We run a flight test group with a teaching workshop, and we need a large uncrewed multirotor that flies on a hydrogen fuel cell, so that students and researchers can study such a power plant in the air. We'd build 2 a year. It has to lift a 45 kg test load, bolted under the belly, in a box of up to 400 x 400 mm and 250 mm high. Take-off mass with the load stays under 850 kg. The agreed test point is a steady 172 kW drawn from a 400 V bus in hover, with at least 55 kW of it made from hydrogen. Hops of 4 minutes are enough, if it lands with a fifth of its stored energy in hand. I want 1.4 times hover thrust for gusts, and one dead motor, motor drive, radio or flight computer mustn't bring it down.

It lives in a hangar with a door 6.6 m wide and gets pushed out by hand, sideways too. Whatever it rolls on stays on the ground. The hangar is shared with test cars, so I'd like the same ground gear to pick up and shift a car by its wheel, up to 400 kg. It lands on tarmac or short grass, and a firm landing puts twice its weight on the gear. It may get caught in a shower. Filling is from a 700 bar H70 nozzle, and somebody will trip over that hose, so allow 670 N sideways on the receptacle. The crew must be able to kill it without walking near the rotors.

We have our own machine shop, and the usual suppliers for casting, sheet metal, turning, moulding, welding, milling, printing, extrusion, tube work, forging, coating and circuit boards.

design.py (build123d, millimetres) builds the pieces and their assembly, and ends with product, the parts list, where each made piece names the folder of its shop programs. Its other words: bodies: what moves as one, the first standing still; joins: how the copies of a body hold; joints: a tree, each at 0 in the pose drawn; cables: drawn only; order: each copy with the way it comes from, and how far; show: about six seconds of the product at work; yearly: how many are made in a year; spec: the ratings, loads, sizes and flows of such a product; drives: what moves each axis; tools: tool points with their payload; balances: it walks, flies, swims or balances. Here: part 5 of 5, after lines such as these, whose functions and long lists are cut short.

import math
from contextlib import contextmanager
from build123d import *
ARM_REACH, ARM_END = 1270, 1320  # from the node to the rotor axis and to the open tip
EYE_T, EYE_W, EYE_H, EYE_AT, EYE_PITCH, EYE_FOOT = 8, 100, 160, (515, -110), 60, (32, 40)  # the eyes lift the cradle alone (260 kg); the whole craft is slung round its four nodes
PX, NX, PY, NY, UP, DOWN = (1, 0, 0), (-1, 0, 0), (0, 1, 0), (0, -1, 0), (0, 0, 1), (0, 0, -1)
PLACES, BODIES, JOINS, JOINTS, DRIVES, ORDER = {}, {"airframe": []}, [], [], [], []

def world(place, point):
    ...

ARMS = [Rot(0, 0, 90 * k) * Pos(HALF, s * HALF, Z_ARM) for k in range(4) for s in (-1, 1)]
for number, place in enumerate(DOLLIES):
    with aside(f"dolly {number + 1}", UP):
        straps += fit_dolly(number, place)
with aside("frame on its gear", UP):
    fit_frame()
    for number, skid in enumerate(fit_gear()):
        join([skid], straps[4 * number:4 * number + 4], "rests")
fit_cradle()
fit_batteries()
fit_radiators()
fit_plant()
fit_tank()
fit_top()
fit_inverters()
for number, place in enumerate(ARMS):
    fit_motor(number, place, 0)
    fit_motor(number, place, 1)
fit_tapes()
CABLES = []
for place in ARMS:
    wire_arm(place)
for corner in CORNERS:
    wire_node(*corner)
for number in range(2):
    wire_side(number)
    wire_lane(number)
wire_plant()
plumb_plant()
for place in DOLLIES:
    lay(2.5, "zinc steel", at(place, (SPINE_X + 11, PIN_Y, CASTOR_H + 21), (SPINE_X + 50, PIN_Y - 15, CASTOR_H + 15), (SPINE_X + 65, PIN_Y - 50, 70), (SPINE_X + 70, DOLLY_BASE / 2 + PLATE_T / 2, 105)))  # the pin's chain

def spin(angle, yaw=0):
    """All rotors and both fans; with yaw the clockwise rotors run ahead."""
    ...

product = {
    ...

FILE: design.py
    # 400 V bus: the hover at 760 kg takes 158 kW, and compressor, fans and 24 V another 14 kW; that is 430 A, and 770 A at the peak.
    #   The stack (250 to 450 V, 95 kW) feeds it through the boost converter, and each pack (400 A peak) directly: silicone leads of 2 x 50 mm2 to the contactor box.
    #   With 1.5 m3/s of air at 25 C its radiator sheds 59 kW, and the stack gives 65 kW for 54 kW of heat. The packs give the rest, for hops of 5 minutes that leave a quarter of their charge.
    #   The frame and the stack's case are bonded throughout, and the insulation monitor watches them against the bus. The 24 V converters and the power modules isolate the 24 V rails from it.
    #   Contactor box -> 2 x 50 mm2 to one fuse box of each side, and on by the loop to the other -> a 50 A way and two 10 mm2 leads for each inverter (25 A, 46 A peak) -> its 100 A module -> three 10 mm2 leads to the motor.
    #   Contactor box -> 2 x 6 mm2 to the air compressor (30 A), and 2 x 1.5 mm2 to each radiator fan (5 A). Fuse box -> a 10 A way and 2 x 1.5 mm2 to the 24 V converter of its side (5 A).
    # 24 V plant rail, two converters of 83 A -> 2 x 16 mm2 each to the fuel cell control unit, whose outputs drive stack pump (38 A), second pump (6 A), blower (25 A), and bypass, exhaust, purge and tank valves (2 A each).
    #   It controls compressor, fans, boost converter and contactor box (and reads the packs through that), and reads the cells, the stack's temperatures and pressures, air flow, supply pressure,
    #   the tank's pressure and temperature, and the hydrogen sensor; one lead each.
    # 24 V flight rails, 7 A: two lanes that share no part, lead or fuse, and each can fly the craft. Converter -> backup battery -> voter board -> by RS-485, both ways, to the lane's radio and all three autopilots,
    #   and by three CAN buses to the control unit and, through fused leads and the junction blocks, to the eight control boards of the left and of the right side. Each control board takes both lanes.
    #   So every autopilot has commands and position from either radio and the state of packs, plant and motors, lands on a warning, and reports to the ground.
    #   Each control board switches its module's gates, drives two fans (0.13 A each) and reads the winding's thermistor; the rotor angle is sensed from the phase currents, and there is no brake.
    # Stop: each pack's keep-alive output feeds one coil circuit, through a stop receiver and one contact of each stop station. Either circuit holds the contactors, so a broken lead stops nothing in flight.
    #   The button on the crew's transmitter, outside the rotors, or either station opens both: the bus is dead and the tank valve shuts. The stations' keys lock the craft out for work on it.
    # Start: releasing a button starts nothing; the bus precharges and closes only on the transmitter's start key. The transmitter is ground equipment
    "cables": CABLES,
    "order": ORDER,
    "show": [{"move": spin(180), "seconds": 1.5}, {"move": spin(1260), "seconds": 2, "steady": True}, {"move": spin(2160, 360), "seconds": 1.5, "steady": True}, {"move": spin(2520, 360), "seconds": 1}],
    "spec": {"grams": 764000, "volts": 400, "watts": 172000,
             "loads": [{"on": "Arm-1", "newtons": 1400, "way": list(UP), "at": world(ARMS[0], (ARM_REACH, 0, 0))},
                       {"on": "Fill receptacle-1", "newtons": 670, "way": list(PY), "at": world(PLACES["Fill receptacle"][0], (-75, 0, 0))},
                       {"on": "Lifting eye-1", "newtons": 2600, "way": list(UP), "at": world(PLACES["Lifting eye"][0], (EYE_T / 2 - EYE_FOOT[0], 0, EYE_H - 24))}]},
}
